**Kick-off: solar site survey rover**

Our customer is a start-up that marks out solar farms. Its crews walk thousands of foundation points with a pole and a hand drill. They need a self-driving wheeled rover that goes to each point by satellite position and drills a pilot hole there. The first machines must reach working crews soon, and crews will repair them on site with hand tools. We build 10 a year.

**Work**
- Holes about 50 mm across and at least 300 mm deep, within 30 mm of the planned point. The customer's base station sends corrections.
- 1,000 N of thrust at the bit. Bits weigh up to 5 kg and are changed on site.
- An 8-hour shift away from mains. It must also recharge from a 120 V site lead.
- The drive system runs at 48 V, like the customer's other machines.

**Ground**
- 15 km/h on level tracks, and short banks of 30°.
- Every wheel stays on the ground when one stands on a 300 mm stone.
- Nothing touches stones or stubble 175 mm high.
- Rain, dust and mud.

**Transport and towing**
- It travels in a closed trailer: at most 1.9 m long, 1.55 m wide and 2.0 m high, ready to work.
- Mass at most 450 kg, with fuel.
- It pulls 2,500 N through a 50.8 mm square drawbar at the rear.
- A dead rover must be able to be towed off the site.

**Safety**
- A remote stop that works at 500 m, and a stop on the machine itself.
- From full speed it stands still within 4 m, and it holds on a 30° bank without power.

Layout, materials, processes and suppliers are open.

# The design

## What the ground asks for

The pieces add up to an estimated 436 kg. I size for that mass, a weight of 4,277 N.

- **Bank:** 4,277 × sin 30° + 8 % rolling resistance = 2.5 kN at the tyres.
- **Hard landing:** three times half the weight on one side, 6.4 kN.
- **Drilling:** 1,000 N upward at the bit.
- **Turning on the spot:** with 0.6 friction, at most 0.6 × 4,277 × 0.99 / 2 = 1,270 N·m, or 1,190 N a side across a 1,070 mm track.

## Four wheels that stay down

A rigid frame lifts a wheel on a 300 mm stone. Four sprung arms would follow the ground, but the hull would sink and lean under drill thrust. I hang the hull between two rocking pods, each with a front and a rear wheel 990 mm apart. A balance bar on the rear deck and two ball-ended rods hold the hull at the pods' mean angle. The stone turns one pod asin(300/990) = 17.6° against the other, so each moves 8.8° from the hull. Rubber buffers stop them at 15°.

Each pod turns on a hollow steel trunnion of 70 mm in two bronze bushes. The landing load acts 300 mm outside the outer bush: 6.4 × 0.3 = 1.92 kN·m, or 83 MPa in the 70/52 mm tube. Two 6 mm bulkheads take that moment across the hull. Each top chord carries at most 1.92 / (2 × 0.178) = 5.4 kN, and buckles near 12 kN with its ends held.

## One motor a side

Four wheel motors would each need a whole side's torque whenever the other wheel slips. One motor with a chain to each wheel always gives its torque to the wheel that grips, and two motors are enough.

| Per side | Value |
|---|---|
| Motor, rated / peak | 10 / 35 N·m |
| After the 10:1 gearbox | 95 / 332 N·m |
| After the 13:26 chains, before their losses | 190 / 664 N·m |

Both sides give 2 × 664 / 0.305 = 4.35 kN at peak, against 2.5 kN on the bank. The rated 1.25 kN suits level ground and gentle slopes. Banks and spot turns (up to 360 N·m a side) draw on the motor's heat reserve, so a fan moves air over it and the controller cuts back when it is hot.

If one wheel hangs free, a single ANSI 50H chain carries 332 / 0.0332 = 10 kN. The standard's minimum strength is about 21.7 kN. Fatigue is still to be checked against the maker's allowable load. There are no idlers: each axle housing is eccentric by 11 mm, and half a turn takes up 44 mm of chain. Housing, axle and sprocket come out together on the wheel's side.

The axle runs in two 6207 bearings. With 6.4 kN on one wheel, 98.5 mm outside the outer bearing's middle, its 35 mm seat sees 150 MPa, so it is 42CrMo4. The outer bearing then carries 6.4 × 167.5 / 69 = 15.5 kN, more than its static rating of about 15.3 kN, so such a landing may mark its races. That bearing must be replaced by one rated higher before release.

## Drilling straight and deep

A drill through the hull's middle would need a shaft between the batteries. I put it between the front wheels, 37 mm ahead of their axle, where a bit can be changed from the front.

The carriage runs on two 15 mm rails on a 60 × 80 × 5 mm steel mast. Thrust acts 182 mm ahead of the mast's axis, which gives about 11 MPa in the slotted tube. A 400 W servo drives a 10 mm lead ball screw through a 2:1 belt: 2π × 2.54 N·m × 0.9 / 0.01 m = 1.4 kN. The tip starts 290 mm over the ground and travels 680 mm down.

A hardened bush at the mast's foot guides the 51 mm auger with 1.5 mm of room a side while the hole is started. Two screws release its cap, the bush drops off the tip, and the bit comes out forward.

Two antennas, 730 mm apart, give place and heading. At 1.5 m up, a 5° lean shifts them 130 mm, so the receiver has an inertial unit to correct it.

## Eight hours without a socket

At 1.5 m/s, rolling takes 342 N × 1.5 = 0.5 kW, or about 4 kWh a shift before electronics. Four lithium iron phosphate batteries of 12.8 V and 80 Ah hold 4.1 kWh, of which four fifths, 3.3 kWh, is usable without harm. At about 100 Wh/kg they weigh 40 kg. Lead batteries with 2.5 kWh usable would weigh 120 kg, and the rover 436 − 40 + 120 = 516 kg, 66 kg over the limit. The batteries are rated for 200 A, and both motors at full power draw 170 A. A 2.2 kW petrol generator feeds a 25 A charger (1.3 kW) for the rest of the shift, and runs the 1.3 kW drill directly. The charger drops out while the drill runs. The 120 V inlet takes the generator's cord or a site lead.

The tank stands in its own drained well, outside the engine's air. A fan flushes the hull whenever the charger delivers, and carries off its heat and any gas from a damaged battery.

## Ten a year: sheet, bar and stock parts

No moulds or dies pay at this volume. Most shapes are flat blanks, straight folds and turned profiles. The chain cases' fits are milled after welding.

| Pieces | Material | Process |
|---|---|---|
| Hull, pods, chain cases, hood, most brackets | aluminium 5052-H32 | laser, fold, weld; domes spun |
| Housings, drive plates, mast blocks, carriage | aluminium 6061-T6 | turned, milled |
| Mast bridge, trays, balance bar | aluminium 6061-T6 | laser, then drilled or bored |
| Antenna frame | aluminium 6061-T6 | sawn, laser, turned, weld |
| Tool frame, mast, hitch | mild steel S235 | laser, fold, sawn, weld; mast milled |
| Trunnions, hubs, adapter | steel C45 | turned |
| Axles | 42CrMo4 | turned, milled, ground |
| Guide bush | 16MnCr5 | turned, case-hardened |
| Pivot bushes, thrust washers | phosphor bronze | turned |
| Seals and pads | EPDM, NBR, foam | laser |
| Control board | FR4 | etched |

Bought in are motors, gearboxes, brakes, chains, wheels, bearings, rails, ball screw, drill, generator, batteries, antennas and boxed electronics. Their delivery times, which set the first machines' date, are still to be asked for.

## Cables and the stop circuit

Each pod's harness goes in finished through the trunnion's 52 mm bore and ends in three keyed plugs. The drill's cord runs in an energy chain beside the mast. Battery leads are 35 mm², and the plus runs to a 200 A fuse.

Each pod and the rear wall have a stop button, so that nobody has to walk round the rover to reach one. The buttons and the radio's stop contact are wired straight to a two-channel safety relay. It opens the brakes' supply and the drives' torque-off inputs, and drops the main contactor. The spring-applied brakes hold 32 × 10 × 2 × 2 / 0.305 = 4.2 kN. A hand lever in each pod releases its brake for towing, and the pod's lid won't shut while the lever is up.

## Building and opening it

Weld the hull, chain cases and frames, then mill the cases' seats. Build the axle cartridges and pods, hang the pods and plug them in. Batteries, trays and hatches follow. The drill unit is built on a bench and set down on two dowels. Generator, tank, hood and wheels come next, and the auger last.

Fuses lie behind two thumb-screwed doors at the rear, and the computer, radio and feed drive under the front hatch.

## Check against the brief

| Target | Verdict |
|---|---|
| 10 a year | met: only a spinning mandrel, jigs and welding fixtures |
| Hole 50 mm, 300 mm deep | met: 51 mm, 390 mm on level ground |
| Within 30 mm | to be tested |
| Thrust 1,000 N | met: 1.4 kN rated; it takes 1,000 × 1,027 / 990 = 1.04 kN off the front wheels, which carry about 1.9 kN |
| 5 kg bit, changed on site | to be tested with a 5 kg bit; the fitted auger weighs 2.9 kg |
| 8-hour shift | to be tested; missed in frost if it drives throughout, since the batteries can't be charged then |
| 120 V recharge, 48 V drive | met above freezing: charger 13 A on a 20 A inlet; four 12.8 V batteries in series |
| 15 km/h | met: 17.7 km/h at 154 rpm |
| 30° bank | force met: 2.7 kN, as capped below, against 2.5 kN; the grip of 0.67 that it needs, and the time before the motors cut back, to be tested |
| 300 mm stone | met: 8.8° of 15° |
| 175 mm clearance | 199 mm under the chain cases on unloaded tyres; to be tested that the tyres give less than 24 mm |
| 1.9 × 1.55 × 2.0 m | met: 1.72 m with pods fully rocked and chains at their last setting, 1.38 m, 1.77 m |
| 450 kg | 436 kg by estimate with fuel, and 438 kg with a 5 kg bit; to be weighed with its cables |
| 2,500 N drawbar pull | to be tested: 3.2 kN, as capped below, less 0.3 kN rolling is enough, but it takes a grip of 2,500 / 4,277 + 0.08 = 0.66, and more than the rated torque, for a time still to be worked out |
| Towing when dead | to be tested: it has brake levers and lashing eyes; up a 30° bank one eye sees 2,500 / (2 × 16 × 12) = 7 MPa beside its hole, and its weld is to be worked out |
| Remote stop at 500 m | to be tested |
| Stop on the machine | met: both pods and rear wall |
| Stop within 4 m | 2.5 m at 0.5 grip plus brake delay; to be tested |
| Hold at 30° | brakes give 4.2 kN against 2.1 kN; the grip of 0.58 that it needs is to be tested |
| Rain, dust, mud | to be tested |
| Repair with hand tools | to be tried on site: most parts are screwed, but pod skins are riveted and hubs need a puller |

Trade-offs, and the limits and open points that go with them:
- Lithium iron phosphate batteries cost more than lead ones and can't be charged in frost. Their 3.3 kWh then last at most 3.3 / 0.51 = 6.5 hours of driving, before electronics. That miss stays open: battery heaters, which the model lacks, must be added, or the customer asked whether crews work in frost. In frost, or when full, their protection also refuses what the motors give back as they brake downhill. The voltage then rises, and the traction controllers are set to let the brakes fall when it gets too high. That stop is to be tested on a bank. To drive on down, the rover needs a brake resistor, which isn't in the model yet.
- By estimate the rover tips backward at about 39° when it climbs forward. Nor can it climb steeper banks in reverse: as capped below, its push ends at about 33°, where it needs tan 33° + 0.08 = 0.73 of the weight that presses square on the ground. On a 30° bank with good grip, full peak torque alone would tip it: 4.35 / (4.28 × cos 30°) = 1.17, over tan 39° = 0.81. By the inertial unit's tilt, the computer therefore caps the push of both sides together at 0.74 of the weight that presses square on the ground. That is 3.2 kN on the level and 2.7 kN at 30°, where the climb needs 2.5 kN and 3.0 kN would tip the rover. The computer also stops forward climbs at about 35°, which leaves room for bumps on a 30° bank. The brakes' 4.2 kN can tip the rover too when it backs down, so there it goes at 0.1 m/s at most. On a stop the motors let go about 0.05 s before the brakes bite, and a 30° bank adds up to 9.81 × sin 30° × 0.05 = 0.25 m/s. Stopped dead from 0.35 m/s, its centre of mass can rise by 0.35² / (2 × 9.81) = 6 mm. By estimate that centre lies 0.55 m up, and has to rise by 0.55 / cos 39° × (1 − cos 9°) = 9 mm before the rover tips. All three limits and the brakes' delay are to be tested. In reverse on the level the brakes can tip it too, from √(2 × 9.81 × (0.55 / cos 39° − 0.55)) = 1.8 m/s with good grip, so a speed limit must be added there.
- The charger and three batteries lie under the generator and tank, so hood, tank and generator come off first.
- A swing buffer is sized for its side's weight on one wheel: 2.14 × 535 / 182 = 6.3 kN. A hard landing on one wheel at the end of the swing brings 6.4 × 535 / 182 = 18.8 kN, so buffer, post and rib must be worked out for that, and strengthened as needed, before it is tested.

design.py (build123d, millimetres) builds the pieces and their assembly, and ends with product, the parts list, where each made piece names the folder of its shop programs. Its other words: bodies: what moves as one, the first standing still; joins: how the copies of a body hold; joints: a tree, each at 0 in the pose drawn; stops: copies that meet at the end of a range; loops: pins that close a linkage; couples: gears, screws, belts and cables; rolls: how it runs on the floor; cables: drawn only; order: each copy with the way it comes from, and how far; show: about six seconds of the product at work; along: threaded on before the wire is fixed; bends: pressed aside as the other moves; digs: goes into the ground; yearly: how many are made in a year; spec: the ratings, loads, sizes and flows of such a product; drives: what moves each axis; tools: tool points with their payload. Part 1 of 6:

FILE: design.py
"""Solar site survey rover: a hull between two rocking drive pods, with a pilot-hole drill on a feed mast."""

import math
from functools import cache

from build123d import *

# The drill end (-x) is the front. Pod pieces lie in the pod's frame: u along the rover, v up from the pivot, w out from the middle plane.

# ---------------------------------------------------------------- stock and threads
PITCH = {3: 0.5, 4: 0.7, 5: 0.8, 6: 1, 8: 1.25, 10: 1.5, 12: 1.75}
CLEAR = {3: 3.4, 4: 4.5, 5: 5.5, 6: 6.6, 8: 9, 10: 11, 12: 13}
CLINCH_HOLE = {4: 5.4, 5: 6.4, 6: 8.7}
COUNTERBORE = {4: 8, 6: 11, 8: 15}
GLAND_PITCH, FINE_PITCH, BOLT_SLIP, LEAD_IN = 1.5, 1.5, 12.5, 0.8
KEY_DEPTH = {4: 2.5, 5: 3, 6: 3.5}  # DIN 6885, by width
END_THREAD, ROD_THREAD = 24, 28  # depths
COVER_T, SKIN_T, HULL_T, DECK_T, CASE_T, PLATE_T, PAD_T = 2, 3, 4, 5, 5, 6, 12
BEND_R = {2: 2, 3: 4, 4: 5, 5: 5}
EDGE_BREAK, SHORT_EDGE = 0.3, 20  # the cut edges of large sheets that a hand reaches are brushed to this break before folding; small pieces are tumbled
RUBBER_T, GASKET_GAP, FOAM_T, FOAM_GAP, SPACER_HOLE = 2, 1.6, 3, 2.1, 11.5  # a washer or spacer in the gasket takes each screw's force and sets the squeeze
THIN_GASKET_T, THIN_GASKET_GAP = 1, 0.85

# ---------------------------------------------------------------- axes
TYRE_R, WHEELBASE, TRACK, PIVOT_Z, ROCK = 305, 990, 1070, 525, 15
AXLE = (WHEELBASE / 2, TYRE_R - PIVOT_Z)
SPINDLE_X, MAST_X, FEED_RANGE = -532, -350, (-30, 680)

# ---------------------------------------------------------------- pod shell
POD_IN, POD_OUT = 358, 590
WALL_W, SIDE_W = POD_IN + CASE_T, POD_OUT - SKIN_T
POD_MID = (WALL_W + SIDE_W) / 2
KEEL, KNEE, ARCH, CHIN, BROW, CROWN = (54, -255), (265, 67), (487, 142), (715, 65), (715, 220), (515, 310)
RIM_W, RIVET_IN, RIVET_HOLE, FOLDED_RIVET_HOLE = 25, 16, 5.1, 5.6
NOSE_LAP, NOSE_RIVET_V, NOSE_RIVET_W = 92, 83, (-94, 0, 94)  # the under skin turns up inside each nose
WALL_EDGE = [(130, -271), (420, -326), (567, -326), (626, -244), (626, -50)]
SERVICE = [(57, -206, 15), (243, 85, 20), (325, 112, 40), (325, 287, 40)]
SERVICE_LAP = 26
DOME = [(123, 0), (123, 50, 110), (88, 97, 20), (54, 97, 8), (46, 91, 8), (0, 91)]
DOME_RIVET_R, DOME_RIVET_ANGLES = 134, (30, 90, 150, 270)
DOME_FLANGE_R, DOME_FLAT = 143, 131  # behind the service cover
LID, LID_LAP = (800, 170), 34
LID_FIXINGS = (-340, -82, 82, 340)
STEP_PLATE = (175, 170)
VENT_AT, STOP_AT, PORT_AT = (468, 400), (480, 470), (495, 265)
PANEL_HOLE = 22.3  # IEC 60947 panel hole, 22 mm
CONTROLLER_AT, CONTROLLER = (175, 205), (200, 120, 55)
TERMINAL_BOX_AT, TERMINAL_BOX = (-110, 215), (100, 60, 30)  # where the hull's signal cable lands
RELEASE_AT, RELEASE_FOOT, RELEASE_H, RELEASE_L = (-215, 235), (44, 76), 78, 140  # the brake's hand lever lies under the lid, and holds the lid open while the brake is off
POD_GLAND_AT, POD_GLAND = (0, 168), (40, 46, 38, 28)  # thread, across flats, height, bore: a split gland, whose hole passes the harness's lugs
POD_FAN_AT = (60, 535)  # along the wheel arch from the knee, and w: it blows over the motor's fins

# ---------------------------------------------------------------- chain case and wheel drive
CASE = [(130, -265), (420, -320), (564, -320), (620, -242), (620, -170), (65, 135)]
CASE_SEAM, CASE_W = (620, -205), 58
BACK_W = POD_IN - CASE_W - HULL_T
POST_R, POST_ANGLES, POST_D, POST_PIN_D, POST_PIN_L = 112, (20, 65, 115, 160, 248, 292), 24, 16, 3
DISC_D, DISC_T, PILOT_DEPTH = 250, 18, 2
DRIVE_SPIGOT, PIVOT_SPIGOT, SPIGOT_L, SPOT_FACE = 116, 180, 4, 0.5  # each plate is located by one bore and one face, both milled after welding
END_COVER = [(462, -314), (561, -314), (614, -240), (614, -175), (492, -166), (462, -215)]  # on the case's back, over a sight hole at each wheel sprocket
END_COVER_SCREWS = [(473, -303), (564, -290), (603, -238), (603, -185), (502, -178), (473, -222)]
SIGHT_AT, SIGHT = (535, -234), (100, 76, 25)
ACCESS_AT, ACCESS, ACCESS_LAP = 360, (120, 150), 16  # along the chain, across both strands: for threading it, its connecting link, oil and a check of the slack
CHAIN_PITCH, ROLLER_D, CHAIN_H, CHAIN_IN, CHAIN_OUT, TOOTH_W = 15.875, 10.16, 15, 9.6, 22, 9  # ANSI 50H roller chain
DRIVE_TEETH, WHEEL_TEETH, SPROCKET_W, SPROCKET_L = 13, 26, 312.5, 33
GEAR_RATIO, GEARBOX_D, GEARBOX_L, GEARBOX_PILOT, GEARBOX_PCD = 10, 150, 100, 100, 134
SPLINE = (6, 26, 32, 6)  # ISO 14: splines, root, outside, width
MOTOR_D, MOTOR_L, MOTOR_PCD, BRAKE_L, BRAKE_PCD = 182, 125, 166, 55, 132
ENCODER, ENCODER_PCD, ENCODER_SHAFT = (56, 16), 68, 10
YOKE_ANGLE, YOKE_R = 135, 100  # the brake's release yoke and its Bowden cable
GEARBOX_W = WALL_W + DISC_T
MOTOR_W = GEARBOX_W + GEARBOX_L

# ---------------------------------------------------------------- axles and wheels
AXLE_BEARING, AXLE_SEAL = (35, 72, 17), (35, 62, 8)  # 6207-2RS, DIN 3760
AXLE_W, AXLE_END_D, AXLE_COLLAR_D = SPROCKET_W + 0.5, 32.5, 42
AXLE_STEPS = (32.5, 63, 115, 145, 186, 208)
AXLE_HEX, HEX_BORE = 28.52, 28.6  # fits the 1-1/8 inch hexagon bore of a stock sprocket
TAPER_D, TAPER, AXLE_THREAD, AXLE_RELIEF = 34.6, 0.1, 24, (21.8, 3.5)  # the hub is drawn onto a 1:10 taper
AXLE_WASHER, AXLE_NUT = (25, 44, 4), (36, 14)
# The axle housing is eccentric. It is drawn as set for a new chain; half a turn moves the axle out by 22 mm and takes up 44 mm, 3 % of the chain.
# Its seat is wider than the wheel sprocket, so housing, axle and sprocket come out together on the wheel's side.
ECCENTRIC, AXLE_PAD_D, HOUSING_SEAT, HOUSING_SPIGOT_L = 11, 194, 146, 8
HOUSING_PCD, HOUSING_SLOTS, HOUSING_NOSE, HOUSING_D = 170, 6, 84, 88  # the pad has two holes to each slot, so the housing clamps at any angle
SPANNER_PCD, SPANNER_HOLE = 132, (7, 8)  # for a pin spanner
HOUSING_W = WALL_W + PAD_T
HOUSING_Z = (-22, 12, 81)
CLIP_T, CLIP_GROOVE = 2.5, (75, 2.65)  # DIN 472, 72 mm bore
HUB_W, HUB_D, HUB_Z, HUB_PILOT = AXLE_W + AXLE_STEPS[3], 146, (10, 22, 42), 70
STUD_PCD, STUD_HOLE = 114.3, 13  # five studs on 4.5 inches
END_WASHER = (40, 4)
RIM_SEAT_R, RIM_HALF, RIM_DISC_T = 152.4, 108, 5  # 12 x 8.5 rim
TREAD_PITCHES, TREAD_DEPTH, BEAD_R = 48, 8, 149.2

# ---------------------------------------------------------------- pod pivots and balance linkage
JOURNAL_D, TRUNNION_BORE, TRUNNION_FLANGE, TRUNNION_PCD = 70, 52, (150, 17), 128
TRUNNION_W = BACK_W - DISC_T + PILOT_DEPTH
CABLE_SLOT, DRAIN_SLOT = (40, 12), (16, 4)
GROMMET_W, GROMMET_T, GROMMET_HOLES, GROMMET_SLIT = 144, 8, [(14, -9, 9), (0, -9, 9), (-14, -9, 9)], 0.5  # slit to each hole: it goes onto the finished harness
SOCKET_PLATE_Y, POD_SOCKET_U, POD_SOCKET_W = 58, (44, 8, -28), 35  # each pod's plus, minus and signal plugs, between the bulkheads
BARREL_D, BARREL_L, BARREL_FLANGE, BARREL_PCD, BARREL_SEAT = 108, 97, (156, 14), 136, 71
BARREL_W, THRUST_T, END_PLAY = 163, 3, 0.2
PIVOT_BUSH, PIVOT_SEAL, PIVOT_NUT, PIVOT_RELIEF = (78, 30), (70, 85, 8), (65, 85, 14), (62, 4)  # KM13 locknut
BUFFER_X, BUFFER_D, BUFFER_CORE, BUFFER_L, STOP_POST_L = 220, 66, 40, 48, 103
STOP_RIB, STOP_RIB_Z, PLUG_WELD_D = (76, 34), (263, 703), 24
LINK_V, LINK_Y, BAR_X, BAR_T = 260, 334, 655, 20
BALL_D, BALL_W, ROD_D, ROD_START, SPACER_L = 22.2, 16, 22, 32, 6  # M12 rod ends
BAR_PIN_D, BAR_BUSH, BAR_POST_PCD, BAR_PLAY = 25, (30, 44, 3), 66, 0.6
SPINE, SPINE_HOLE_Z = (88, 110), (370, 500, 640)  # a channel on the rear wall, from the floor to the deck: it carries the bar post and backs the hitch

# ---------------------------------------------------------------- hull
HULL_X, HULL_Y, HULL_Z, HULL_RIM, END_RIM = (-270, 700), 250, (254, 712), 290, 30
HULL_IN, FLOOR_Z = HULL_Y - HULL_T, HULL_Z[0] + HULL_T
BULKHEAD_X, BULKHEAD_Z, BULKHEAD_T = 80, 505, 6  # a bulkhead on each side of the pivots: their top chords hold the hull's walls apart
BATTERY, BATTERY_X, TERMINAL_AT, BATTERY_POST = (172, 330, 215), (-173, 145, 325, 505), (50, 135), (24, 18)
BATTERY_TURN = (180, 0, 180, 180)  # so that no terminal passes under a bulkhead or the shelf
RAIL_X, RAIL_Y, STRAP_SCREW_Y = (-265.5, 604), (148, 207), 192
STRAP_W, STRAP_PAD_T, STRAP_GAP = 40, 5, 3.5
LEDGE_W, LEDGE_LUG, LEDGE_Z = 20, 24, 495
MOUNT = (20, 15)
TRAY_X, TRAY, CHARGER_X, CHARGER_TRAY = BATTERY_X[0], (168, 436), BATTERY_X[2], (140, 436)  # the electronics lie under the front hatch; only the charger is under the generator
TRAY_MOUNTS, TRAY_Z = (100, 414), LEDGE_Z + PAD_T + MOUNT[1]
TRAY_TOP = TRAY_Z + DECK_T
EARTH = {"tray": (CHARGER_X, -170), "hull": (CHARGER_X, -236), "bridge": (-312, -20)}  # screws of their own, on bare metal
DECK_Y, DECK_Z = 308, HULL_Z[1] + GASKET_GAP
DECK_TOP = DECK_Z + DECK_T
HATCH_Z = DECK_TOP + GASKET_GAP
HATCH_TOP = HATCH_Z + DECK_T
FRONT_HATCH, FRONT_OPENING = (-300, -56, 252), (-262, -84, 222)  # from x, to x, half width
REAR_HATCH, REAR_OPENING, HATCH_SCREW_Y = (40, 562, 256), (74, 528, 222), 237
RIM_SCREW_Y, RIM_SCREW_X, END_SCREW_Y, END_SCREW_OUT = 269, (-220, -130, 110, 220, 360, 510, 660), (-190, -65, 65, 190), 18
HITCH_Z, HITCH_PLATE, HITCH_BOLTS, RECEIVER = 322, (200, 130), (160, 90), (63.5, 6, 130)  # takes a 50.8 mm drawbar
RECEIVER_R, HITCH_PIN, HITCH_PAD_W = 9, 16.5, 50  # 5/8 inch hitch pin
EYE_Z, EYE_R, EYE_HOLE, EYE_OUT = 305, 30, 28, 24  # a lashing and towing eye at each corner
ISOLATOR_AT, REAR_STOP_AT, POWER_SOCKET_AT, SIGNAL_SOCKET_AT = (214, 455), (0, SPINE_HOLE_Z[2]), (-188, 420), (-188, 470)
INLET_AT, OUTLET_AT, VENT = (135, 642), (-170, 450), (136, 110, 40)  # air is blown in high at the front, a metre from the fuel tank and its drain, and leaves at the rear with the charger's heat
SHELF_X, SHELF_Z, SHELF_WINDOW = 535, 512, ((615, 214), (90, 48))  # fuses and RCD stand on a shelf behind two doors in the rear wall
FUSE_DOOR_AT, FUSE_OPENING, FUSE_DOOR_LAP = (148, 604), 144, 18
MAINS_INLET_AT, ENGINE_SOCKET_AT, CORD_NOTCH = (-8, -60), (-8, 60), (30, 76)  # on the deck, ahead of the hood; the inlet takes the generator's cord or a shore cord
CORD_GROMMET = (3, 5, 1.5)  # wall, lap and lip
ISOLATOR, ISOLATOR_STUDS = (56, 56, 38), (14, 14)  # studs: off the middle, length

# ---------------------------------------------------------------- electronics: place, size, terminals on top
SHELF_UNITS = {
    "Main fuse": ((636, 80), (110, 36, 35), [(-30, 0), (32, 0), (-8, 0)]),
    "Plus bar": ((626, 122), (130, 36, 25), [(-39, 0), (0, 0), (39, 0)]),
    "Drive bar": ((616, 164), (150, 36, 25), [(-50, 0), (-22, 0), (16, 0), (48, 0)]),
    "Contactor": ((570, 0), (64, 90, 70), [(14, 16), (-14, 16), (0, -18)]),
    "Minus bar": ((616, -80), (150, 36, 25), [(-52, 0), (-31, 0), (-10, 0), (11, 0), (32, 0), (52, 0)]),
    "Drill relay": ((636, -135), (110, 60, 45), [(-30, 16), (-8, -16), (10, 16), (30, -16)]),
    "Battery guard": ((557, -135), (40, 64, 30), [(9, 5), (-8, -9)]),
    "Converter": ((636, -198), (110, 54, 40), [(-30, 14), (32, 14), (-28, -14), (0, -14), (28, -14)]),
}
TRAY_UNITS = {
    "Computer": ((-203, -128), (104, 140, 60), [(-30, -40), (-30, 0), (30, -20), (30, 40)]),
    "Radio": ((-119, -128), (56, 100, 35), [(-12, 24), (-12, -24), (12, 0)]),
    "Safety relay": ((-126, 13), (70, 110, 60), [(x, y) for x in (-18, 18) for y in (-32, -16, 0, 16, 32)]),
    "GNSS receiver": ((-218, 141), (70, 110, 35), [(18, -20), (18, 28), (-18, -28)]),
    "Feed drive": ((-130, 141), (76, 112, 35), [(24, 8), (0, 8), (-24, -10), (0, -10), (22, -28), (-24, -32)]),
}
CHARGER_UNITS = {"Charger": ((CHARGER_X, 0), (130, 270, 75), [(45, -40), (45, 100), (45, -100), (-45, -100)])}
UNITS = SHELF_UNITS | TRAY_UNITS | CHARGER_UNITS
UNIT_BASE_T, TERMINAL_H = 4, 10
FAN, FAN_HOLES, FAN_H = (80, 76, 25), 71.5, 48
FAN_FEET = [(12, -20), (12, 20)]
BOARD_AT, BOARD, BOARD_T, BOARD_HOLES, STANDOFF_L = (-210, 13), (130, 90), 1.6, (120, 80), 16
BOARD_PLUGS = {"J4": (-42, 33), "J5": (-14, 33), "J6": (14, 33), "J2": (42, 33), "J3": (-42, -33), "J8": (-14, -33), "J7": (14, -33), "J1": (42, -33)}

# ---------------------------------------------------------------- tool frame
FRAME_X, FRAME_Y, FRAME_Z, FRAME_FLANGE, FRAME_LIP = -700, 286, (380, 597), 76, 30
FRAME_BOLT_Y, FRAME_BOLT_Z, FRAME_HOLE_Z = 234, (410, 465, 520), (415, 488, 561)
CARGO_H, CARGO_HOLE_PITCH = 39, 52
TOOL_RAIL_X, TOOL_RAIL_Z, TOOL_RAIL = (-640, -282), 549, (60, 40)
TOOL_BOLT_X, TOOL_BOLT_Z = (-604, -525, -446, -367), 577
BUMPER_AT, BUMPER, LUG_Y = (-727, 367), (48.3, 3.2, 610), 250
BRIDGE_X, BRIDGE_Y, BRIDGE_T = (-430, -280), 254, 20
BRIDGE_Z = TOOL_RAIL_Z + DECK_T
BRIDGE_BOLTS = [(x, y) for x in (-405, -315) for y in (-237, 237)]  # tool mount: four M12 bolts and two 10 mm dowels
BRIDGE_DOWELS = [(-360, -237), (-360, 237)]
DOWEL_SLIP, RAIL_SLOT, RAIL_PLAY = 10.2, 10.3, 5  # the left rail has the round holes; the right has slots across the rover, for the frame's width
GUIDE_BUSH, GUIDE_BUSH_L = (54, 64, 74, 6), 90  # longer than a turn of the auger's flight
PIN, PIN_SLIP, PIN_OUT = (6, 20), 6.03, 8  # two dowels set the mast on the bridge, and a dowel and a diamond pin the drill on the carriage, so that the spindle lies on the bush's axis
DIAMOND = (5.97, 9.5, 1, 35)  # head, its length, land, flank angle: the drill's two holes may lie 0.17 nearer or further apart than the carriage's
DIAMOND_SHANK, DIAMOND_PRESS = (4, 8), 0.02  # r6 in a reamed hole; the head lies captive between the carriage and the floor of the drill's hole
GUIDE_CAP, GUIDE_CAP_SCREW_Y, GUIDE_SPLIT = (42, 53), 43, 1  # depth, half width: with the cap off, the bush drops off the tip and the auger comes out forward
BRIDGE_WINDOWS = [(135, 130), (-202, 44)]  # y, width
JUNCTION_AT, JUNCTION, SENSOR_GLAND = (-352, -100), (120, 80, 55), (-303, -70)

# ---------------------------------------------------------------- feed mast
MAST, MAST_WALL, MAST_Z, MAST_SLOT = (60, 80), 5, (590, 1485), 18
RAIL_SEAT = 0.5 - MAST[0] / 2  # milled flat for the rails
SOCKET, SOCKET_R = (52, 72), 6  # milled in each end of the tube, true to the rail seat, for the screw's bearing blocks
LIP, LIP_FOOT, DRAIN_D = (1.5, 16), 638, 7  # two lips close the slot
MAST_SLOT_START, GREASE_PORT, FOOT_TOP, HEAD_L, HEAD_BORE = 55, 20, 628, 35, 24
FOOT_SCREWS, HEAD_SCREWS, FOOT_DOWELS = (32, 52), (32, 54), [(0, -28), (0, 28)]
CROSS_SCREW_X, CROSS_SCREW_Z = (-13, 13), (612, 1459)
GUIDE_Y, GUIDE_Z, GUIDE_PITCH, GUIDE_SCREWS = 24, (591, 1484), 60, 15  # HGR15 rails
BLOCK_H, BLOCK_W, BLOCK_HOLES, BLOCK_Z = 28, 34, 26, 58
BLOCK_LEDGE = 3  # on the carriage: the left pair of blocks is pushed against it before it is screwed tight
CARRIAGE, CARRIAGE_Z = (20, 140, 180), 1361
CARRIAGE_BACK = MAST_X + RAIL_SEAT - BLOCK_H
CARRIAGE_FACE = CARRIAGE_BACK - CARRIAGE[0]
NUT_BLOCK, NUT_D, NUT_L, NUT_PCD, NECK_W, NECK_IN, NECK_SCREW = (46, 60, 40), 36, 44, 47, 12, 2, 11  # SFU2010 ball nut
SHIM_T = 0.5  # picked at assembly, so that the nut runs on the screw's axis
SCREW_D, SCREW_LEAD, FEED_BUFFER_L = 20, 10, 29
HEAD_BEARING, FOOT_BEARING = (15, 35, 16), (12, 28, 8)  # 3202, 6001
FOOT_FLOAT, FOOT_SEAT_L, SCREW_CLIP = 2, 16, (11.5, 1, 1.1)  # the 6001 is held on the screw by a DIN 471 circlip (groove, thickness, groove's width), and slides in its seat
BELT_PLATE_X, BELT_PLATE_Y, BELT_COVER_H = (-46, 188), 40, 64
BELT_PITCH, SCREW_TEETH, MOTOR_TEETH, BELT_CENTRES, BELT_W, PULLEY_Z = 5, 40, 20, 146.6, 15, 1504  # HTD 445-5M
PULLEY_W, SCREW_HUB, MOTOR_HUB = 20, (12, 30, 10, 25), (14, 26, 14, -4.5)  # bore, diameter, length, height of the set screw
SERVO, SERVO_PCD, SERVO_FLANGE_T, SERVO_SHAFT_L = (60, 160), 70, 7, 30
BELT_PLATE_HOLES, BELT_TAKE_UP = (30, 53), 3
SERVO_SOCKET_Z = 50
STRIP, STRIP_Z = (40, 815), 1038
SENSOR_Z, SENSOR_GAP = (630, 1440), 2  # slow-down and home
DRILL_BOLTS, DRILL_DOWELS = [(y, z) for y in (-60, 60) for z in (-27, 37)], [(-60, 5), (60, 5)]
CAP_X, CAP_Y, CAP_Z, CAP_BEVEL = -578, 52, (1490, 1670), (18, 20)
CAP_SCREW_Z, CAP_TAIL_SCREWS = (1506, 1630), [(-58, 77), (58, 77)]
SIDE_SCREW_Z = (-61, 62)
CHAIN_LOOP_X, CHAIN_LOOP_Y, CHAIN_LOOP_Z, CARRIER, CARRIER_PITCH = (-442, -316), -115, 1394, (19, 26), 20
CARRIER_FOOT, CARRIER_EAR_Z, CARRIER_EAR_Y, CARRIER_FLANGE = 644, 624, 8, (44, 8, 32)  # flange: length, thickness, screws apart
CARRIER_BORE, STANDING_LINKS, RIDING_LINKS = (12, 18), 20, 5  # of 53: those at the fixed and the moving end that stay straight over the whole feed
TROUGH, TROUGH_TOP, TROUGH_SCREW_Y, CORD_GLAND = (26, 34), 820, 26, (-320, CHAIN_LOOP_Y)
NOSE_Z, CHUCK_Z, ADAPTER_Z, AUGER_TIP = 1265, (1158, 1230), 1090, 290
AUGER_D, AUGER_SHAFT, AUGER_PITCH, AUGER_SOCKET, AUGER_PIN_Z = 51, 22, 86, 45, 22
SHANK_D, SHANK_L, SHANK_FLAT, CHUCK_SCREW_Z = 19.05, 35, (8, 6, 30), (12, 24)  # 3/4 inch Weldon shank
FEED_PLUG_AT, DRILL_PLUG_AT, DRILL_PLUG = (-176, 0, 1088), (-464, CHAIN_LOOP_Y, 1246), (36, 64)
PLUG_FOOT, PLUG_SCREW_Y = (46, 14), 18
BRACE_TOP, BRACE_FOOT = (-265, 75, 1262), (-110, 187, 755)

# ---------------------------------------------------------------- antennas and generator housing
POST_X, POST_Y, TUBE, CROSS_Z, CROSS_HALF, ANTENNA_Y, ANTENNA_Z = -32, 285, (42, 3), 1393, 400, 365, 1503
POST_FOOT_HOLES = [(x, y) for x in (-32, 32) for y in (RIM_SCREW_Y - POST_Y, 30)]
STEM_HOLE, STEM_SPIGOT, STEM_FLANGE_D = 20, 36, 50
COAX_X, COAX_THREAD = 32, (11.1, 0.907, 10)  # TNC, 7/16-28
ANTENNA_THREAD = (15.875, 2.309, 16)  # 5/8-11 survey mount
HOOD_X, HOOD_TOP, HOOD_R, HOOD_Y, VISOR_Y = (35, 567), 1205, 110, 280, 298
HOOD_MID, HOOD_HALF, HOOD_H = sum(HOOD_X) / 2, (HOOD_X[1] - HOOD_X[0]) / 2, HOOD_TOP - DECK_TOP
PANEL_Y, HOOD_SCREW_Y, HOOD_SCREW_H, HOOD_SCREW_X = 278, 263, (145, 350), (-119, 0, 119)
PANEL_FOOT_Y, PANEL_FOOT_X = 297, (-225, -75, 75, 225)
LOUVRES, LOUVRE_H = [(401, 231), (420, 225), (439, 207), (458, 180)], 8  # height over the deck, half length
DOOR, DOOR_H = (406, 235), 256
DOOR_KNOBS, DOOR_SCREWS, DOOR_PULL = [(-130, 81), (130, 81)], [(x, -103) for x in (-130, -65, 65, 130)], (-20, -103)
WHIP_AT, WHIP_H, HOOD_KNOB_X, TIE_Z = (152, -312), 555, -123, 926
INTAKES, INTAKE_Y = (16, 32, 48, 64, 80), (85, 250)  # low in the hood's front
GENERATOR_AT, GENERATOR, GENERATOR_FEET, GENERATOR_Z = (240, 7.5), (290, 509, 425), (316, 360), HATCH_TOP + MOUNT[1]
DUCT, DUCT_WALL, DUCT_H, TAILPIPE_X = (236, 146, 25), 15, 246, 58  # hot air and exhaust leave by the right door, and no air is drawn in on that side
TAILPIPE, GRILLE = (24, 27, 80), (10, 13, 9)  # slot, pitch, rows
WELL_X, WELL_IN, WELL_TOP, WELL_GAP, SILL_H = (448, HOOD_X[1]), 218.5, 1050, 3, 25  # the tank stands outside the engine's air, in a well that opens to the rear
WELL_Z, WELL_FOOT_X, WELL_FOOT = HATCH_TOP + 13, 500, (118, 90)  # the feet's length, and their screws apart
TANK, TANK_PAD_L, TANK_STRAP_Y, TANK_TAB = (110, 430, 215), 80, 165, 36  # on foam pads, under two straps
TANK_X, TANK_Z = WELL_X[1] - STRAP_GAP - TANK[0] / 2, WELL_Z + COVER_T + STRAP_GAP
WELL_DRAIN_Y, DRAIN_STUB, FUEL_OUTLET = 203, (10, 1.5, 15), (500, -130)
HOSE_AT, HOSE_GUIDE_W, HOSE_GUIDE_Z, HOSE_END_Z = (616, 261), 40, (310, 580), 245  # the drain runs down the hull's right side and ends under the floor
DECK_GLANDS = {"feed": (-15, -15, 20), "encoder": (-15, 15, 16), "left antenna": (-7, -200, 12), "right antenna": (-7, 200, 12), "whip": (14, -222, 12)}


# ================================================================ drawing helpers
def polar(r, angle, centre=(0, 0)):
    return (centre[0] + r * math.cos(math.radians(angle)), centre[1] + r * math.sin(math.radians(angle)))


def ring(n, pcd, start=0, centre=(0, 0)):
    return [polar(pcd / 2, start + 360 * k / n, centre) for k in range(n)]


def corners(length, width, centre=(0, 0)):
    return [(centre[0] + a * length / 2, centre[1] + b * width / 2) for a, b in ((-1, -1), (1, -1), (1, 1), (-1, 1))]


def mirrored(points):
    return [(-p[0], *p[1:]) for p in reversed(points)]


def symmetric(points):
    return [*points, *mirrored(points)]


def heading(a, b):
    return (Vector(*b[:2]) - Vector(*a[:2])).normalized()


def left_of(way):
    return Vector(-way.Y, way.X)


def turn(a, b, c):
    """The angle in radians by which the line a, b, c turns left at b."""
    u, v = heading(a, b), heading(b, c)
    return math.atan2(u.cross(v).Z, u.dot(v))


def neighbours(points):
    return zip([points[-1], *points[:-1]], points, [*points[1:], points[0]])


def shifted(a, b, c, distance):
    """The corner b, when both its sides move to the left."""
    p = Vector(*b[:2]) + left_of(heading(a, b)) * distance - heading(a, b) * (distance * math.tan(turn(a, b, c) / 2))
    return (p.X, p.Y)


def inset(points, distance, radius=0):
    return [(*shifted(a, b, c, distance), radius) for a, b, c in neighbours(points)]


def row(a, b, n, first, last, aside=0):
    """n places from a to b, set in from both ends and moved to the left."""
    way, length = heading(a, b), math.dist(a[:2], b[:2])
    steps = [first + (length - first - last) * k / max(n - 1, 1) for k in range(n)]
    return [tuple(Vector(*a[:2]) + way * s + left_of(way) * aside)[:2] for s in steps]


def outline(points):
    """A face through the points; a third number rounds that corner."""
    ends, edges = [], []
    for a, b, c in neighbours(points):
        at, radius, angle = Vector(*b[:2]), b[2] if len(b) > 2 else 0, turn(a, b, c)
        reach = radius * math.tan(abs(angle) / 2)
        ends.append((at - heading(a, b) * reach, at + heading(b, c) * reach, heading(a, b)))
    for (start, end, way), (following, _, _) in zip(ends, [*ends[1:], ends[0]]):
        if (end - start).length > 1e-6:
            edges.append(Edge.make_tangent_arc(start, way, end))
        if (following - end).length > 1e-6:
            edges.append(Edge.make_line(end, following))
    face = Face(Wire(edges))
    return face if face.normal_at().Z > 0 else -face


def rounded(length, width, radius, centre=(0, 0)):
    return outline([(*p, radius) for p in corners(length, width, centre)])


def spanned(x0, x1, half, radius):
    return rounded(x1 - x0, 2 * half, radius, ((x0 + x1) / 2, 0))


def hexagon(flats, z=0):
    return Plane.XY.offset(z) * outline(ring(6, flats / math.cos(math.pi / 6)))


def bent(line, t):
    """The section of a bent sheet: one face on the line, the thickness to its left. A third number is a bend's own inside radius."""
    near, far = [line[0]], [row(line[0], line[1], 1, 0, 0, t)[0]]
    for a, b, c in zip(line, line[1:], line[2:]):
        radius, left = b[2] if len(b) > 2 else BEND_R[t], turn(a, b, c) > 0
        near.append((*b[:2], radius + t * left))
        far.append((*shifted(a, b, c, t), radius + t * (not left)))
    return outline([*near, line[-1], row(line[-1], line[-2], 1, 0, 0, -t)[0], *far[::-1]])


def flange(a, b, out, down, depth, t, mitres=(0, 0)):
    """Adds a square flange. Its bend starts on the outside face at a to b, runs on toward out and turns toward down."""
    a, b, out, down = map(Vector, (a, b, out, down))
    way, reach = (b - a).normalized(), BEND_R[t] + t
    root = Face(Wire.make_polygon([a, b, b + down * t, a + down * t]))
    p, q, tip = a + (out + down) * reach, b + (out + down) * reach, down * (depth - reach)
    leg = Face(Wire.make_polygon([p, q, q + tip - way * mitres[1], p + tip + way * mitres[0]]))
    add([Solid.revolve(root, 90, Axis(a + down * reach, out.cross(down))), Solid.extrude(leg, -out * t)])


def break_edges(sheet, spare=()):
    """Chamfers outline, windows and slots on both sides; round holes and the short steps beside a flange stay square."""
    sides = {}
    for face in sheet.faces():
        for edge in face.edges():
            if edge.length > SHORT_EDGE + 0.1 and not edge.is_closed and edge not in spare:
                sides.setdefault(edge, []).append(face.normal_at(edge @ 0.5))
    chamfer([edge for edge, normals in sides.items() if abs(normals[0].dot(normals[-1])) < 0.01], EDGE_BREAK)


def pierce(points, d):
    with Locations(*points):
        Circle(d / 2, mode=Mode.SUBTRACT)


def facing(point, way, x_way=None):
    return Location(Plane(Vector(point), x_dir=x_way, z_dir=way))


def holes(points, way, d, depth):
    """Holes that open toward way."""
    with Locations(*[facing(p, way) for p in points]):
        Cylinder(d / 2, depth, align=(Align.CENTER, Align.CENTER, Align.MAX), mode=Mode.SUBTRACT)


def tapped(points, way, d, depth):
    """Blind threads that open toward way, drilled three pitches deeper."""
    core, drilled = round(d - PITCH[d] + 0.01, 1) / 2, depth + 3 * PITCH[d]
    tool = section([(0, 0), (d, 0), (d, -depth), (2 * core, -depth), (2 * core, -drilled), (0, -drilled - 0.6 * core)])
    with Locations(*[facing(p, way) for p in points]):
        add(Solid.revolve(tool, 360, Axis.Z), mode=Mode.SUBTRACT)


def bore_seat(point, d, depth, way=(0, 0, 1)):
    """A bore with a lead-in that opens toward way."""
    tool = section([(0, 0), (d + 2 * LEAD_IN, 0), (d, -LEAD_IN), (d, -depth), (0, -depth)])
    add(facing(point, way, X) * Solid.revolve(tool, 360, Axis.Z), mode=Mode.SUBTRACT)


def level(points, z):
    return [(*p[:2], z) for p in points]


def chamfered(profile):
    """A turned profile of (diameter, z); a third number chamfers that corner."""
    points = []
    for a, b, c in neighbours([(p[0] / 2, *p[1:]) for p in profile]):
        size = b[2] if len(b) > 2 else 0
        points += [row(b, end, 1, size, 0)[0] for end in ((a, c) if size else (a,))]
    return [(round(2 * r, 4), round(z, 4)) for r, z in points]


def section(profile):
    return Plane.XZ * outline([(d / 2, z) for d, z in chamfered(profile)])


def sleeve(bore, d, length, edge=0):
    return [(bore, 0, edge), (d, 0, edge), (d, length, edge), (bore, length, edge)]


def keyseat(shaft_d, key, z):
    """A closed seat on the +x side of a shaft along z."""
    width, height, length, form = key
    extrude(Plane.YZ.offset(key_floor(shaft_d, key)) * rounded(width, length, width / 2 * (form == "A"), (0, z)), height, mode=Mode.SUBTRACT)


def key_floor(shaft_d, key):
    return shaft_d / 2 - KEY_DEPTH[key[0]]


def keyway_top(shaft_d, key):
    return key_floor(shaft_d, key) + key[1] + 0.3


def keyway(shaft_d, key, z0, z1):
    top = keyway_top(shaft_d, key)
    extrude(Plane.XY.offset(z0) * rounded(top, key[0], 0, (top / 2, 0)), z1 - z0, mode=Mode.SUBTRACT)


def relief(root, d, z0, z1):
    """The groove at the end of an outside thread."""
    revolve(section([(root, z0), (d + 1, z0), (d + 1, z1), (root, z1)]), Axis.Z, mode=Mode.SUBTRACT)


def splined(play):
    n, root, outside, width = SPLINE
    with BuildSketch() as sketch:
        Circle((root - play) / 2)
        with PolarLocations(outside / 2, n):
            Rectangle(outside - root + 4, width - play)
        Circle((outside - play) / 2, mode=Mode.INTERSECT)
    return sketch.face()


def wrap(wheels, grow):
    """The face inside a belt round (centre, radius) wheels, anticlockwise."""
    ways = [math.degrees(math.atan2(b[1] - a[1], b[0] - a[0]) - math.acos((ra - rb) / math.dist(a, b))) for _, (a, ra), (b, rb) in neighbours(wheels)]
    edges = []
    for k, (_, (a, ra), (b, rb)) in enumerate(neighbours(wheels)):
        arrive, leave = polar(ra + grow, ways[k - 1], a), polar(ra + grow, ways[k], a)
        edges += [Edge.make_tangent_arc(arrive, polar(1, ways[k - 1] + 90), leave), Edge.make_line(leave, polar(rb + grow, ways[k], b))]
    return Face(Wire(edges))


X, Y, Z = Vector(1, 0, 0), Vector(0, 1, 0), Vector(0, 0, 1)
FLIP = Rot(180, 0, 0)
UP = (Align.CENTER, Align.CENTER, Align.MIN)

# ================================================================ hole patterns and profiles that follow from the sizes
POD = symmetric([KEEL, KNEE, ARCH, CHIN, BROW, CROWN])
TOP_LINE = symmetric([CHIN, BROW, CROWN])
UNDER_LINE = symmetric(mirrored([KEEL, KNEE, ARCH, (CHIN[0] - SKIN_T, CHIN[1] + 1), (CHIN[0] - SKIN_T, NOSE_LAP)]))
TOP_RIVETS = symmetric(row(CHIN, BROW, 3, 35, 35, RIVET_IN) + row(BROW, CROWN, 3, 32, 25, RIVET_IN)) + row(CROWN, mirrored([CROWN])[0], 8, 40, 40, RIVET_IN)
UNDER_RIVETS = symmetric(row(KEEL, KNEE, 5, 32, 25, RIVET_IN) + row(KNEE, ARCH, 3, 35, 30, RIVET_IN) + row(ARCH, CHIN, 3, 20, 55, RIVET_IN))
UNDER_RIVETS += row(mirrored([KEEL])[0], KEEL, 3, 26, 26, RIVET_IN)
SERVICE_LINE = inset(symmetric(SERVICE), SERVICE_LAP / 2)
SERVICE_SCREWS = symmetric([(33, SERVICE_LINE[0][1]), *row(*SERVICE_LINE[0:2], 4, 55, 20), *row(*SERVICE_LINE[1:3], 1, 40, 0), *row(*SERVICE_LINE[2:4], 2, 32, 28)])
SERVICE_SCREWS += row(*SERVICE_LINE[3:5], 5, 28, 28)
LID_ROW = (LID[1] - LID_LAP) / 2
DOME_RIVETS = [polar(DOME_RIVET_R, a) for a in DOME_RIVET_ANGLES]
POD_FAN = facing((*row(KNEE, ARCH, 1, POD_FAN_AT[0], 0, SKIN_T)[0], POD_FAN_AT[1]), left_of(heading(KNEE, ARCH)), heading(KNEE, ARCH))
AXLES = symmetric([AXLE])
CASE_POSTS = [polar(POST_R, a) for a in POST_ANGLES]
CHAIN_WAY = math.degrees(math.atan2(AXLE[1], AXLE[0]))
AXLE_WAYS = [Pos(at) * Rot(0, 0, way) for at, way in zip(AXLES, (CHAIN_WAY, 180 - CHAIN_WAY))]  # x points away from the drive sprocket
AXLE_PADS = [at * Pos(ECCENTRIC, 0) for at in AXLE_WAYS]
HOUSING_SCREWS = ring(HOUSING_SLOTS, HOUSING_PCD, 0, (ECCENTRIC, 0))
ACCESS_DOORS = [Rot(0, 0, way) * Pos(ACCESS_AT, 0) for way in (CHAIN_WAY, 180 - CHAIN_WAY)]
ACCESS_SCREWS = [(k * (ACCESS[0] + ACCESS_LAP) / 2, s * (ACCESS[1] + ACCESS_LAP) / 2) for k in (-1, 0, 1) for s in (-1, 0, 1) if k or s]
CHAIN_PLANES = (SPROCKET_W + SPROCKET_L - TOOTH_W / 2, SPROCKET_W + TOOTH_W / 2)
POD_SOCKETS = {side: [(hand * u, -hand * POD_SOCKET_W) for u in POD_SOCKET_U] for side, hand in (("left", 1), ("right", -1))}
BOARD_PLACE = Pos(BOARD_AT) * Rot(0, 0, 90)
RIM_SCREWS = [(x, s * RIM_SCREW_Y) for x in RIM_SCREW_X for s in (-1, 1)]
END_SCREWS = [(x, y) for x in (HULL_X[0] - END_SCREW_OUT, HULL_X[1] + END_SCREW_OUT) for y in END_SCREW_Y]
FRONT_HATCH_SCREWS = [(-70, y) for y in END_SCREW_Y] + corners(90, 2 * HATCH_SCREW_Y, (-180, 0))
REAR_HATCH_SCREWS = [(x, y) for x in (57, 545) for y in END_SCREW_Y] + [(x, s * HATCH_SCREW_Y) for x in (110, 225, 340) for s in (-1, 1)]
WELL_SCREWS = corners(WELL_FOOT[1], 2 * HATCH_SCREW_Y, (WELL_FOOT_X, 0))  # through the rear hatch into the deck
STRAP_TOP = TANK_Z + TANK[2] + STRAP_GAP
TANK_STRAP_SCREW_Z = ((HATCH_TOP + WELL_Z) / 2, STRAP_TOP + TANK_TAB - 12)  # in the sill, under the floor; in the firewall, over the tank
LID_SCREWS = [(u, s * LID_ROW) for u in LID_FIXINGS for s in (-1, 1)]
DOOR_HOLES = [*DOOR_KNOBS, *DOOR_SCREWS, DOOR_PULL]
DUCT_AT = (HOOD_MID - GENERATOR_AT[0], DUCT_H - DOOR_H)
FOOT_ON_RIM, FOOT_ON_DECK = ([(POST_X + x, s * (POST_Y + y)) for x, y in POST_FOOT_HOLES[k::2] for s in (-1, 1)] for k in (0, 1))
BRACE_EAR = BALL_W / 2 + SPACER_L
BRACE_FOOT_HOLES = [(-15, -38), (15, -38)]
BRACE_SCREWS = [(BRACE_FOOT[0] + x, s * (BRACE_FOOT[1] - BRACE_EAR + y)) for x, y in BRACE_FOOT_HOLES for s in (-1, 1)]
BRACKET_SCREWS = corners(44, 26)
PANEL_FEET = [(HOOD_MID + x, s * PANEL_FOOT_Y) for x in PANEL_FOOT_X for s in (-1, 1)]
GENERATOR_MOUNTS = corners(*GENERATOR_FEET, GENERATOR_AT)
FAN_SCREWS = corners(FAN_HOLES, FAN_HOLES, (0, FAN_H))
FUSE_DOORS, FUSE_DOOR_SCREWS = symmetric([FUSE_DOOR_AT]), corners(*[FUSE_OPENING + FUSE_DOOR_LAP] * 2)
TROUGH_SCREWS = [(CHAIN_LOOP_X[1], CHAIN_LOOP_Y + s * TROUGH_SCREW_Y) for s in (-1, 1)]
CARRIER_SEAT = CARRIAGE_Z - CARRIAGE[2] / 2 + SKIN_T
CARRIER_SCREWS = [(CHAIN_LOOP_X[0] + s * CARRIER_FLANGE[2] / 2, CHAIN_LOOP_Y) for s in (-1, 1)]
PLUG_SCREWS = [(CHAIN_LOOP_X[0], CHAIN_LOOP_Y + s * PLUG_SCREW_Y) for s in (-1, 1)]
BAR_POST_SCREWS = ring(4, BAR_POST_PCD, 45)
GUIDE_SCREW_Z = [sum(GUIDE_Z) / 2 + GUIDE_PITCH * (k - (GUIDE_SCREWS - 1) / 2) for k in range(GUIDE_SCREWS)]
BLOCKS, LEDGE_EDGE = corners(2 * GUIDE_Y, 2 * BLOCK_Z), GUIDE_Y + BLOCK_W / 2
BLOCK_SCREWS = [p for block in BLOCKS for p in corners(BLOCK_HOLES, BLOCK_HOLES, block)]
STRIP_SCREW_Z = [STRIP_Z - STRIP[1] / 2 + 12, STRIP_Z + STRIP[1] / 2 - 12]
SENSOR_SCREW_X = (-15, 5)
SERVO_SCREWS = ring(4, SERVO_PCD, 45, (BELT_CENTRES, 0))
LINK_Z = PIVOT_Z + LINK_V
BAR_Z = LINK_Z - BRACE_EAR - BAR_T
DRIVE_R, WHEEL_R = (CHAIN_PITCH / 2 / math.sin(math.pi / n) for n in (DRIVE_TEETH, WHEEL_TEETH))
HUB_KEY, MOTOR_KEY, SERVO_KEY, FEED_KEY = (6, 6, 28, "A"), (6, 6, 20, "A"), (5, 5, 20, "A"), (4, 4, 16, "A")
HUB_KEY_Z, SERVO_KEY_Z, FEED_KEY_Z = sum(AXLE_STEPS[3:5]) / 2, 18, PULLEY_Z + PULLEY_W / 2


def buffer_height():
    """Where a buffer stands over the pivot, so that the chain case meets it at the end of the pod's swing."""
    normal = -left_of(heading(CASE[-2], CASE[-1]))
    rocked = normal.rotate(Axis.Z, ROCK)
    return (normal.dot(Vector(*CASE[-1])) + BUFFER_D / 2 - rocked.X * BUFFER_X) / rocked.Y


def unit_screws(size, centre=(0, 0)):
    """Two screws on the long axis of a small unit, four at the corners of a large one."""
    length, width = size[:2]
    if min(length, width) >= 100:
        return corners(length - 14, width - 14, centre)
    return sorted(set(corners(length - 14, 0, centre) if length > width else corners(0, width - 14, centre)))


BUFFERS = symmetric([(BUFFER_X, round(buffer_height(), 1))])
POD_UNIT_SCREWS = unit_screws(CONTROLLER, CONTROLLER_AT) + unit_screws(TERMINAL_BOX, TERMINAL_BOX_AT) + unit_screws(RELEASE_FOOT, RELEASE_AT)
FIT, PRESS = 0.02, 0.09  # the grip of a bearing seat and the least play of a push fit; the grip of a bush
BORE_D, SEAT_D = AXLE_BEARING[1] - FIT, AXLE_BEARING[0] + FIT / 2
FOOT_SEAT, HEAD_SEAT = FOOT_BEARING[1] + FIT, HEAD_BEARING[1] - FIT / 2
FOOT_BEARING_Z = FOOT_TOP - FOOT_FLOAT - FOOT_BEARING[2]
BEARING_W = (AXLE_W + AXLE_STEPS[1] - AXLE_BEARING[2], AXLE_W + AXLE_STEPS[2])
HOUSING_SHOULDER, CLIP_Z = BEARING_W[1] + AXLE_BEARING[2] - HOUSING_W, BEARING_W[0] - HOUSING_W
GUIDE_SEAT, ADAPTER_L = GUIDE_BUSH[1] - FIT, CHUCK_Z[0] - ADAPTER_Z
JOURNAL_END = TRUNNION_W - BARREL_W + THRUST_T
BAR_POST_H = BAR_Z - BAR_BUSH[2] - DECK_TOP
STEM_FOOT = CROSS_Z + TUBE[0] / 2 + PLATE_T
HOUSING_SPIGOT = HOUSING_SEAT - 0.1
HOUSING_BLANK_D = AXLE_PAD_D + 2 * ECCENTRIC + 2  # as turned, before flange and spigot are milled


def taper(z):
    """The diameter of the axle's taper, z from its large end."""
    return round(TAPER_D - TAPER * z, 3)


TAPER_MID = taper(HUB_KEY_Z - AXLE_STEPS[3])
PROFILES = {
    "axle": [(0, 0), (AXLE_END_D, 0, 1), (AXLE_END_D, AXLE_STEPS[0]), (SEAT_D, AXLE_STEPS[0], 0.8), (SEAT_D, AXLE_STEPS[1]), (AXLE_COLLAR_D, AXLE_STEPS[1], 0.5),
             (AXLE_COLLAR_D, AXLE_STEPS[2], 0.5), (SEAT_D, AXLE_STEPS[2]), (SEAT_D, AXLE_STEPS[3] - 1), (TAPER_D, AXLE_STEPS[3]), (taper(AXLE_STEPS[4] - AXLE_STEPS[3]), AXLE_STEPS[4], 0.5),
             (AXLE_THREAD, AXLE_STEPS[4]), (AXLE_THREAD, AXLE_STEPS[5], 1.2), (0, AXLE_STEPS[5])],
    "axle housing": [(BORE_D, HOUSING_Z[0], 0.8), (HOUSING_NOSE, HOUSING_Z[0], 1), (HOUSING_NOSE, -HOUSING_SPIGOT_L), (HOUSING_BLANK_D, -HOUSING_SPIGOT_L), (HOUSING_BLANK_D, HOUSING_Z[1]), (HOUSING_D, HOUSING_Z[1]),
                     (HOUSING_D, HOUSING_Z[2], 1), (AXLE_SEAL[1], HOUSING_Z[2], 0.8), (AXLE_SEAL[1], HOUSING_SHOULDER), (BORE_D, HOUSING_SHOULDER)],
    "hub": [(taper(0), 0, 0.5), (60, 0, 1), (60, HUB_Z[0]), (HUB_D, HUB_Z[0], 1), (HUB_D, HUB_Z[1], 1), (HUB_PILOT, HUB_Z[1]), (HUB_PILOT, HUB_Z[2], 1), (taper(HUB_Z[2]), HUB_Z[2], 0.5)],
    "end washer": sleeve(CLEAR[10], *END_WASHER),
    "case post": [(0, -POST_PIN_L), (POST_PIN_D - 0.1, -POST_PIN_L, 0.8), (POST_PIN_D - 0.1, 0), (POST_D, 0), (POST_D, CASE_W), (POST_PIN_D - 0.1, CASE_W),
                  (POST_PIN_D - 0.1, CASE_W + POST_PIN_L, 0.8), (0, CASE_W + POST_PIN_L)],
    "drive plate": [(GEARBOX_PILOT, -SPOT_FACE - SPIGOT_L, 1), (DRIVE_SPIGOT - 0.1, -SPOT_FACE - SPIGOT_L, 1), (DRIVE_SPIGOT - 0.1, -SPOT_FACE), (DISC_D, -SPOT_FACE, 1), (DISC_D, DISC_T, 1), (GEARBOX_PILOT, DISC_T, 1)],
    "pivot plate": [(0, 0), (PIVOT_SPIGOT - 16, 0), (PIVOT_SPIGOT - 16, -SPOT_FACE - SPIGOT_L, 0.5), (PIVOT_SPIGOT - 0.1, -SPOT_FACE - SPIGOT_L, 1), (PIVOT_SPIGOT - 0.1, -SPOT_FACE), (DISC_D, -SPOT_FACE, 1),
                    (DISC_D, DISC_T, 1), (TRUNNION_FLANGE[0], DISC_T, 0.5), (TRUNNION_FLANGE[0], DISC_T - PILOT_DEPTH), (0, DISC_T - PILOT_DEPTH)],
    "trunnion": [(TRUNNION_BORE, 0, 2), (TRUNNION_FLANGE[0] - 0.06, 0, 0.5), (TRUNNION_FLANGE[0] - 0.06, TRUNNION_FLANGE[1], 1), (JOURNAL_D - 0.14, TRUNNION_FLANGE[1]),
                 (JOURNAL_D - 0.14, JOURNAL_END + END_PLAY, 0.8), (PIVOT_NUT[0], JOURNAL_END + END_PLAY), (PIVOT_NUT[0], JOURNAL_END + 18, 1.5), (TRUNNION_BORE, JOURNAL_END + 18, 1)],

    "pivot housing": [(PIVOT_BUSH[0], 0, 0.8), (BARREL_D, 0, 1), (BARREL_D, BARREL_SEAT - BARREL_FLANGE[1]), (BARREL_FLANGE[0], BARREL_SEAT - BARREL_FLANGE[1], 1), (BARREL_FLANGE[0], BARREL_SEAT, 0.5),
                      (BARREL_D, BARREL_SEAT), (BARREL_D, BARREL_L, 1), (PIVOT_SEAL[1], BARREL_L, 0.8), (PIVOT_SEAL[1], BARREL_L - 9), (PIVOT_BUSH[0], BARREL_L - 9, 0.8)],
    "pivot bush": sleeve(JOURNAL_D, PIVOT_BUSH[0] + PRESS, PIVOT_BUSH[1], 0.6),
    "thrust washer": sleeve(JOURNAL_D + 0.5, BARREL_D - 4, THRUST_T),
    "stop post": [(0, 0), (BUFFER_CORE, 0, 1), (BUFFER_CORE, STOP_RIB[1]), (47, STOP_RIB[1]), (47, STOP_RIB[1] + 4), (BUFFER_CORE, STOP_RIB[1] + 4), (BUFFER_CORE, STOP_POST_L, 2), (0, STOP_POST_L)],
    "link boss": [(BOLT_SLIP, 0), (60, 0), (60, 5), (18, POD_IN - LINK_Y - BALL_W / 2 - 3), (18, POD_IN - LINK_Y - BALL_W / 2), (BOLT_SLIP, POD_IN - LINK_Y - BALL_W / 2)],
    "gasket spacer": sleeve(CLEAR[5], 12, FOAM_GAP),
    "ball spacer": sleeve(BOLT_SLIP, 18, SPACER_L),
    "bar post": [(0, 0), (88, 0, 0.5), (88, 10, 1), (BAR_BUSH[1], 10), (BAR_BUSH[1], BAR_POST_H, 0.5), (BAR_PIN_D - 0.1, BAR_POST_H), (BAR_PIN_D - 0.1, BAR_POST_H + BAR_BUSH[2] + BAR_T + BAR_PLAY, 0.8),
                 (0, BAR_POST_H + BAR_BUSH[2] + BAR_T + BAR_PLAY)],
    "bar bush": [(BAR_PIN_D, -BAR_BUSH[2], 0.5), (BAR_BUSH[1], -BAR_BUSH[2], 0.5), (BAR_BUSH[1], 0), (BAR_BUSH[0] + 0.07, 0), (BAR_BUSH[0] + 0.07, BAR_T, 0.5), (BAR_PIN_D, BAR_T, 0.5)],
    "guide bush": [(GUIDE_BUSH[0], GUIDE_BUSH[3] - GUIDE_BUSH_L, 2), (GUIDE_BUSH[1] - 2, GUIDE_BUSH[3] - GUIDE_BUSH_L, 1), (GUIDE_BUSH[1] - 2, -BRIDGE_T - GUIDE_BUSH[3], 1), (GUIDE_BUSH[2], -BRIDGE_T - GUIDE_BUSH[3], 1),
                   (GUIDE_BUSH[2], -BRIDGE_T), (GUIDE_SEAT, -BRIDGE_T, LEAD_IN - 0.1), (GUIDE_SEAT, GUIDE_BUSH[3], 1), (GUIDE_BUSH[0], GUIDE_BUSH[3], 2)],
    "auger adapter": [(0, 0), (42, 0, 1), (42, ADAPTER_L, 1), (SHANK_D - FIT, ADAPTER_L), (SHANK_D - FIT, ADAPTER_L + SHANK_L, 1), (0, ADAPTER_L + SHANK_L)],
    "antenna stem": [(0, -STEM_SPIGOT), (STEM_HOLE - 0.1, -STEM_SPIGOT, 1), (STEM_HOLE - 0.1, 0), (28, 0), (28, ANTENNA_Z - STEM_FOOT - 25), (44, ANTENNA_Z - STEM_FOOT - 4), (44, ANTENNA_Z - STEM_FOOT, 0.5), (ANTENNA_THREAD[0], ANTENNA_Z - STEM_FOOT),
                     (ANTENNA_THREAD[0], ANTENNA_Z - STEM_FOOT + ANTENNA_THREAD[2], 1.6), (0, ANTENNA_Z - STEM_FOOT + ANTENNA_THREAD[2])],
}


# ================================================================ pod shell
def skin_rim(line, rivets):
    """An unbroken strip, welded along the inside of a skin's edge."""
    def beside(distance, outward, inward):
        bends = [(*shifted(a, b, c, distance), outward if turn(a, b, c) > 0 else inward) for a, b, c in zip(line, line[1:], line[2:])]
        return [row(line[0], line[1], 1, 0, 0, distance)[0], *bends, row(line[-1], line[-2], 1, 0, 0, -distance)[0]]

    with BuildPart() as part:
        with BuildSketch():
            add(outline(beside(SKIN_T, BEND_R[SKIN_T], BEND_R[SKIN_T] + SKIN_T) + beside(SKIN_T + RIM_W, 5, RIM_W)[::-1]))
            pierce(rivets, FOLDED_RIVET_HOLE)
        extrude(amount=SKIN_T)
    return part.part


@cache
def make_top_rim():
    return skin_rim(symmetric([(CHIN[0], NOSE_LAP + 0.5), BROW, CROWN]), TOP_RIVETS)


@cache
def make_under_rim():
    return skin_rim(symmetric(mirrored([KEEL, KNEE, ARCH, row(CHIN, ARCH, 1, 42, 0)[0]])), UNDER_RIVETS)


def nose_holes():
    for way in (-X, X):
        holes([(way.X * CHIN[0], NOSE_RIVET_V, w) for w in NOSE_RIVET_W], way, RIVET_HOLE, 2 * SKIN_T)


@cache
def make_top_skin(finished=True):
    top = CROWN[1]
    with BuildPart() as part:
        extrude(bent(TOP_LINE, SKIN_T), SIDE_W - POD_MID, both=True)
        nose_holes()
        extrude(Plane.XZ.offset(-top) * rounded(LID[0] - 2 * LID_LAP, LID[1] - 2 * LID_LAP, 12), SKIN_T, mode=Mode.SUBTRACT)
        holes([(u, top, w) for u, w in LID_SCREWS], Y, CLINCH_HOLE[5], SKIN_T)
        holes([(u, top, w - POD_MID) for u, w in (VENT_AT, STOP_AT)], Y, PANEL_HOLE, SKIN_T)
        if finished:
            break_edges(part)
    return part.part


@cache
def make_under_skin(finished=True):
    with BuildPart() as part:
        extrude(bent(UNDER_LINE, SKIN_T), SIDE_W - POD_MID, both=True)
        nose_holes()
        holes([(POD_FAN * Pos(p)).position - Z * POD_MID for p in FAN_FEET], left_of(heading(KNEE, ARCH)), CLINCH_HOLE[4], SKIN_T)
        if finished:
            break_edges(part)
    return part.part


def plate_seat(z, way):
    holes([(0, 0, z)], way, DISC_D + 2, SPOT_FACE)


def placed(frames, points):
    return [tuple((at * Pos(p)).position)[:2] for at in frames for p in points]
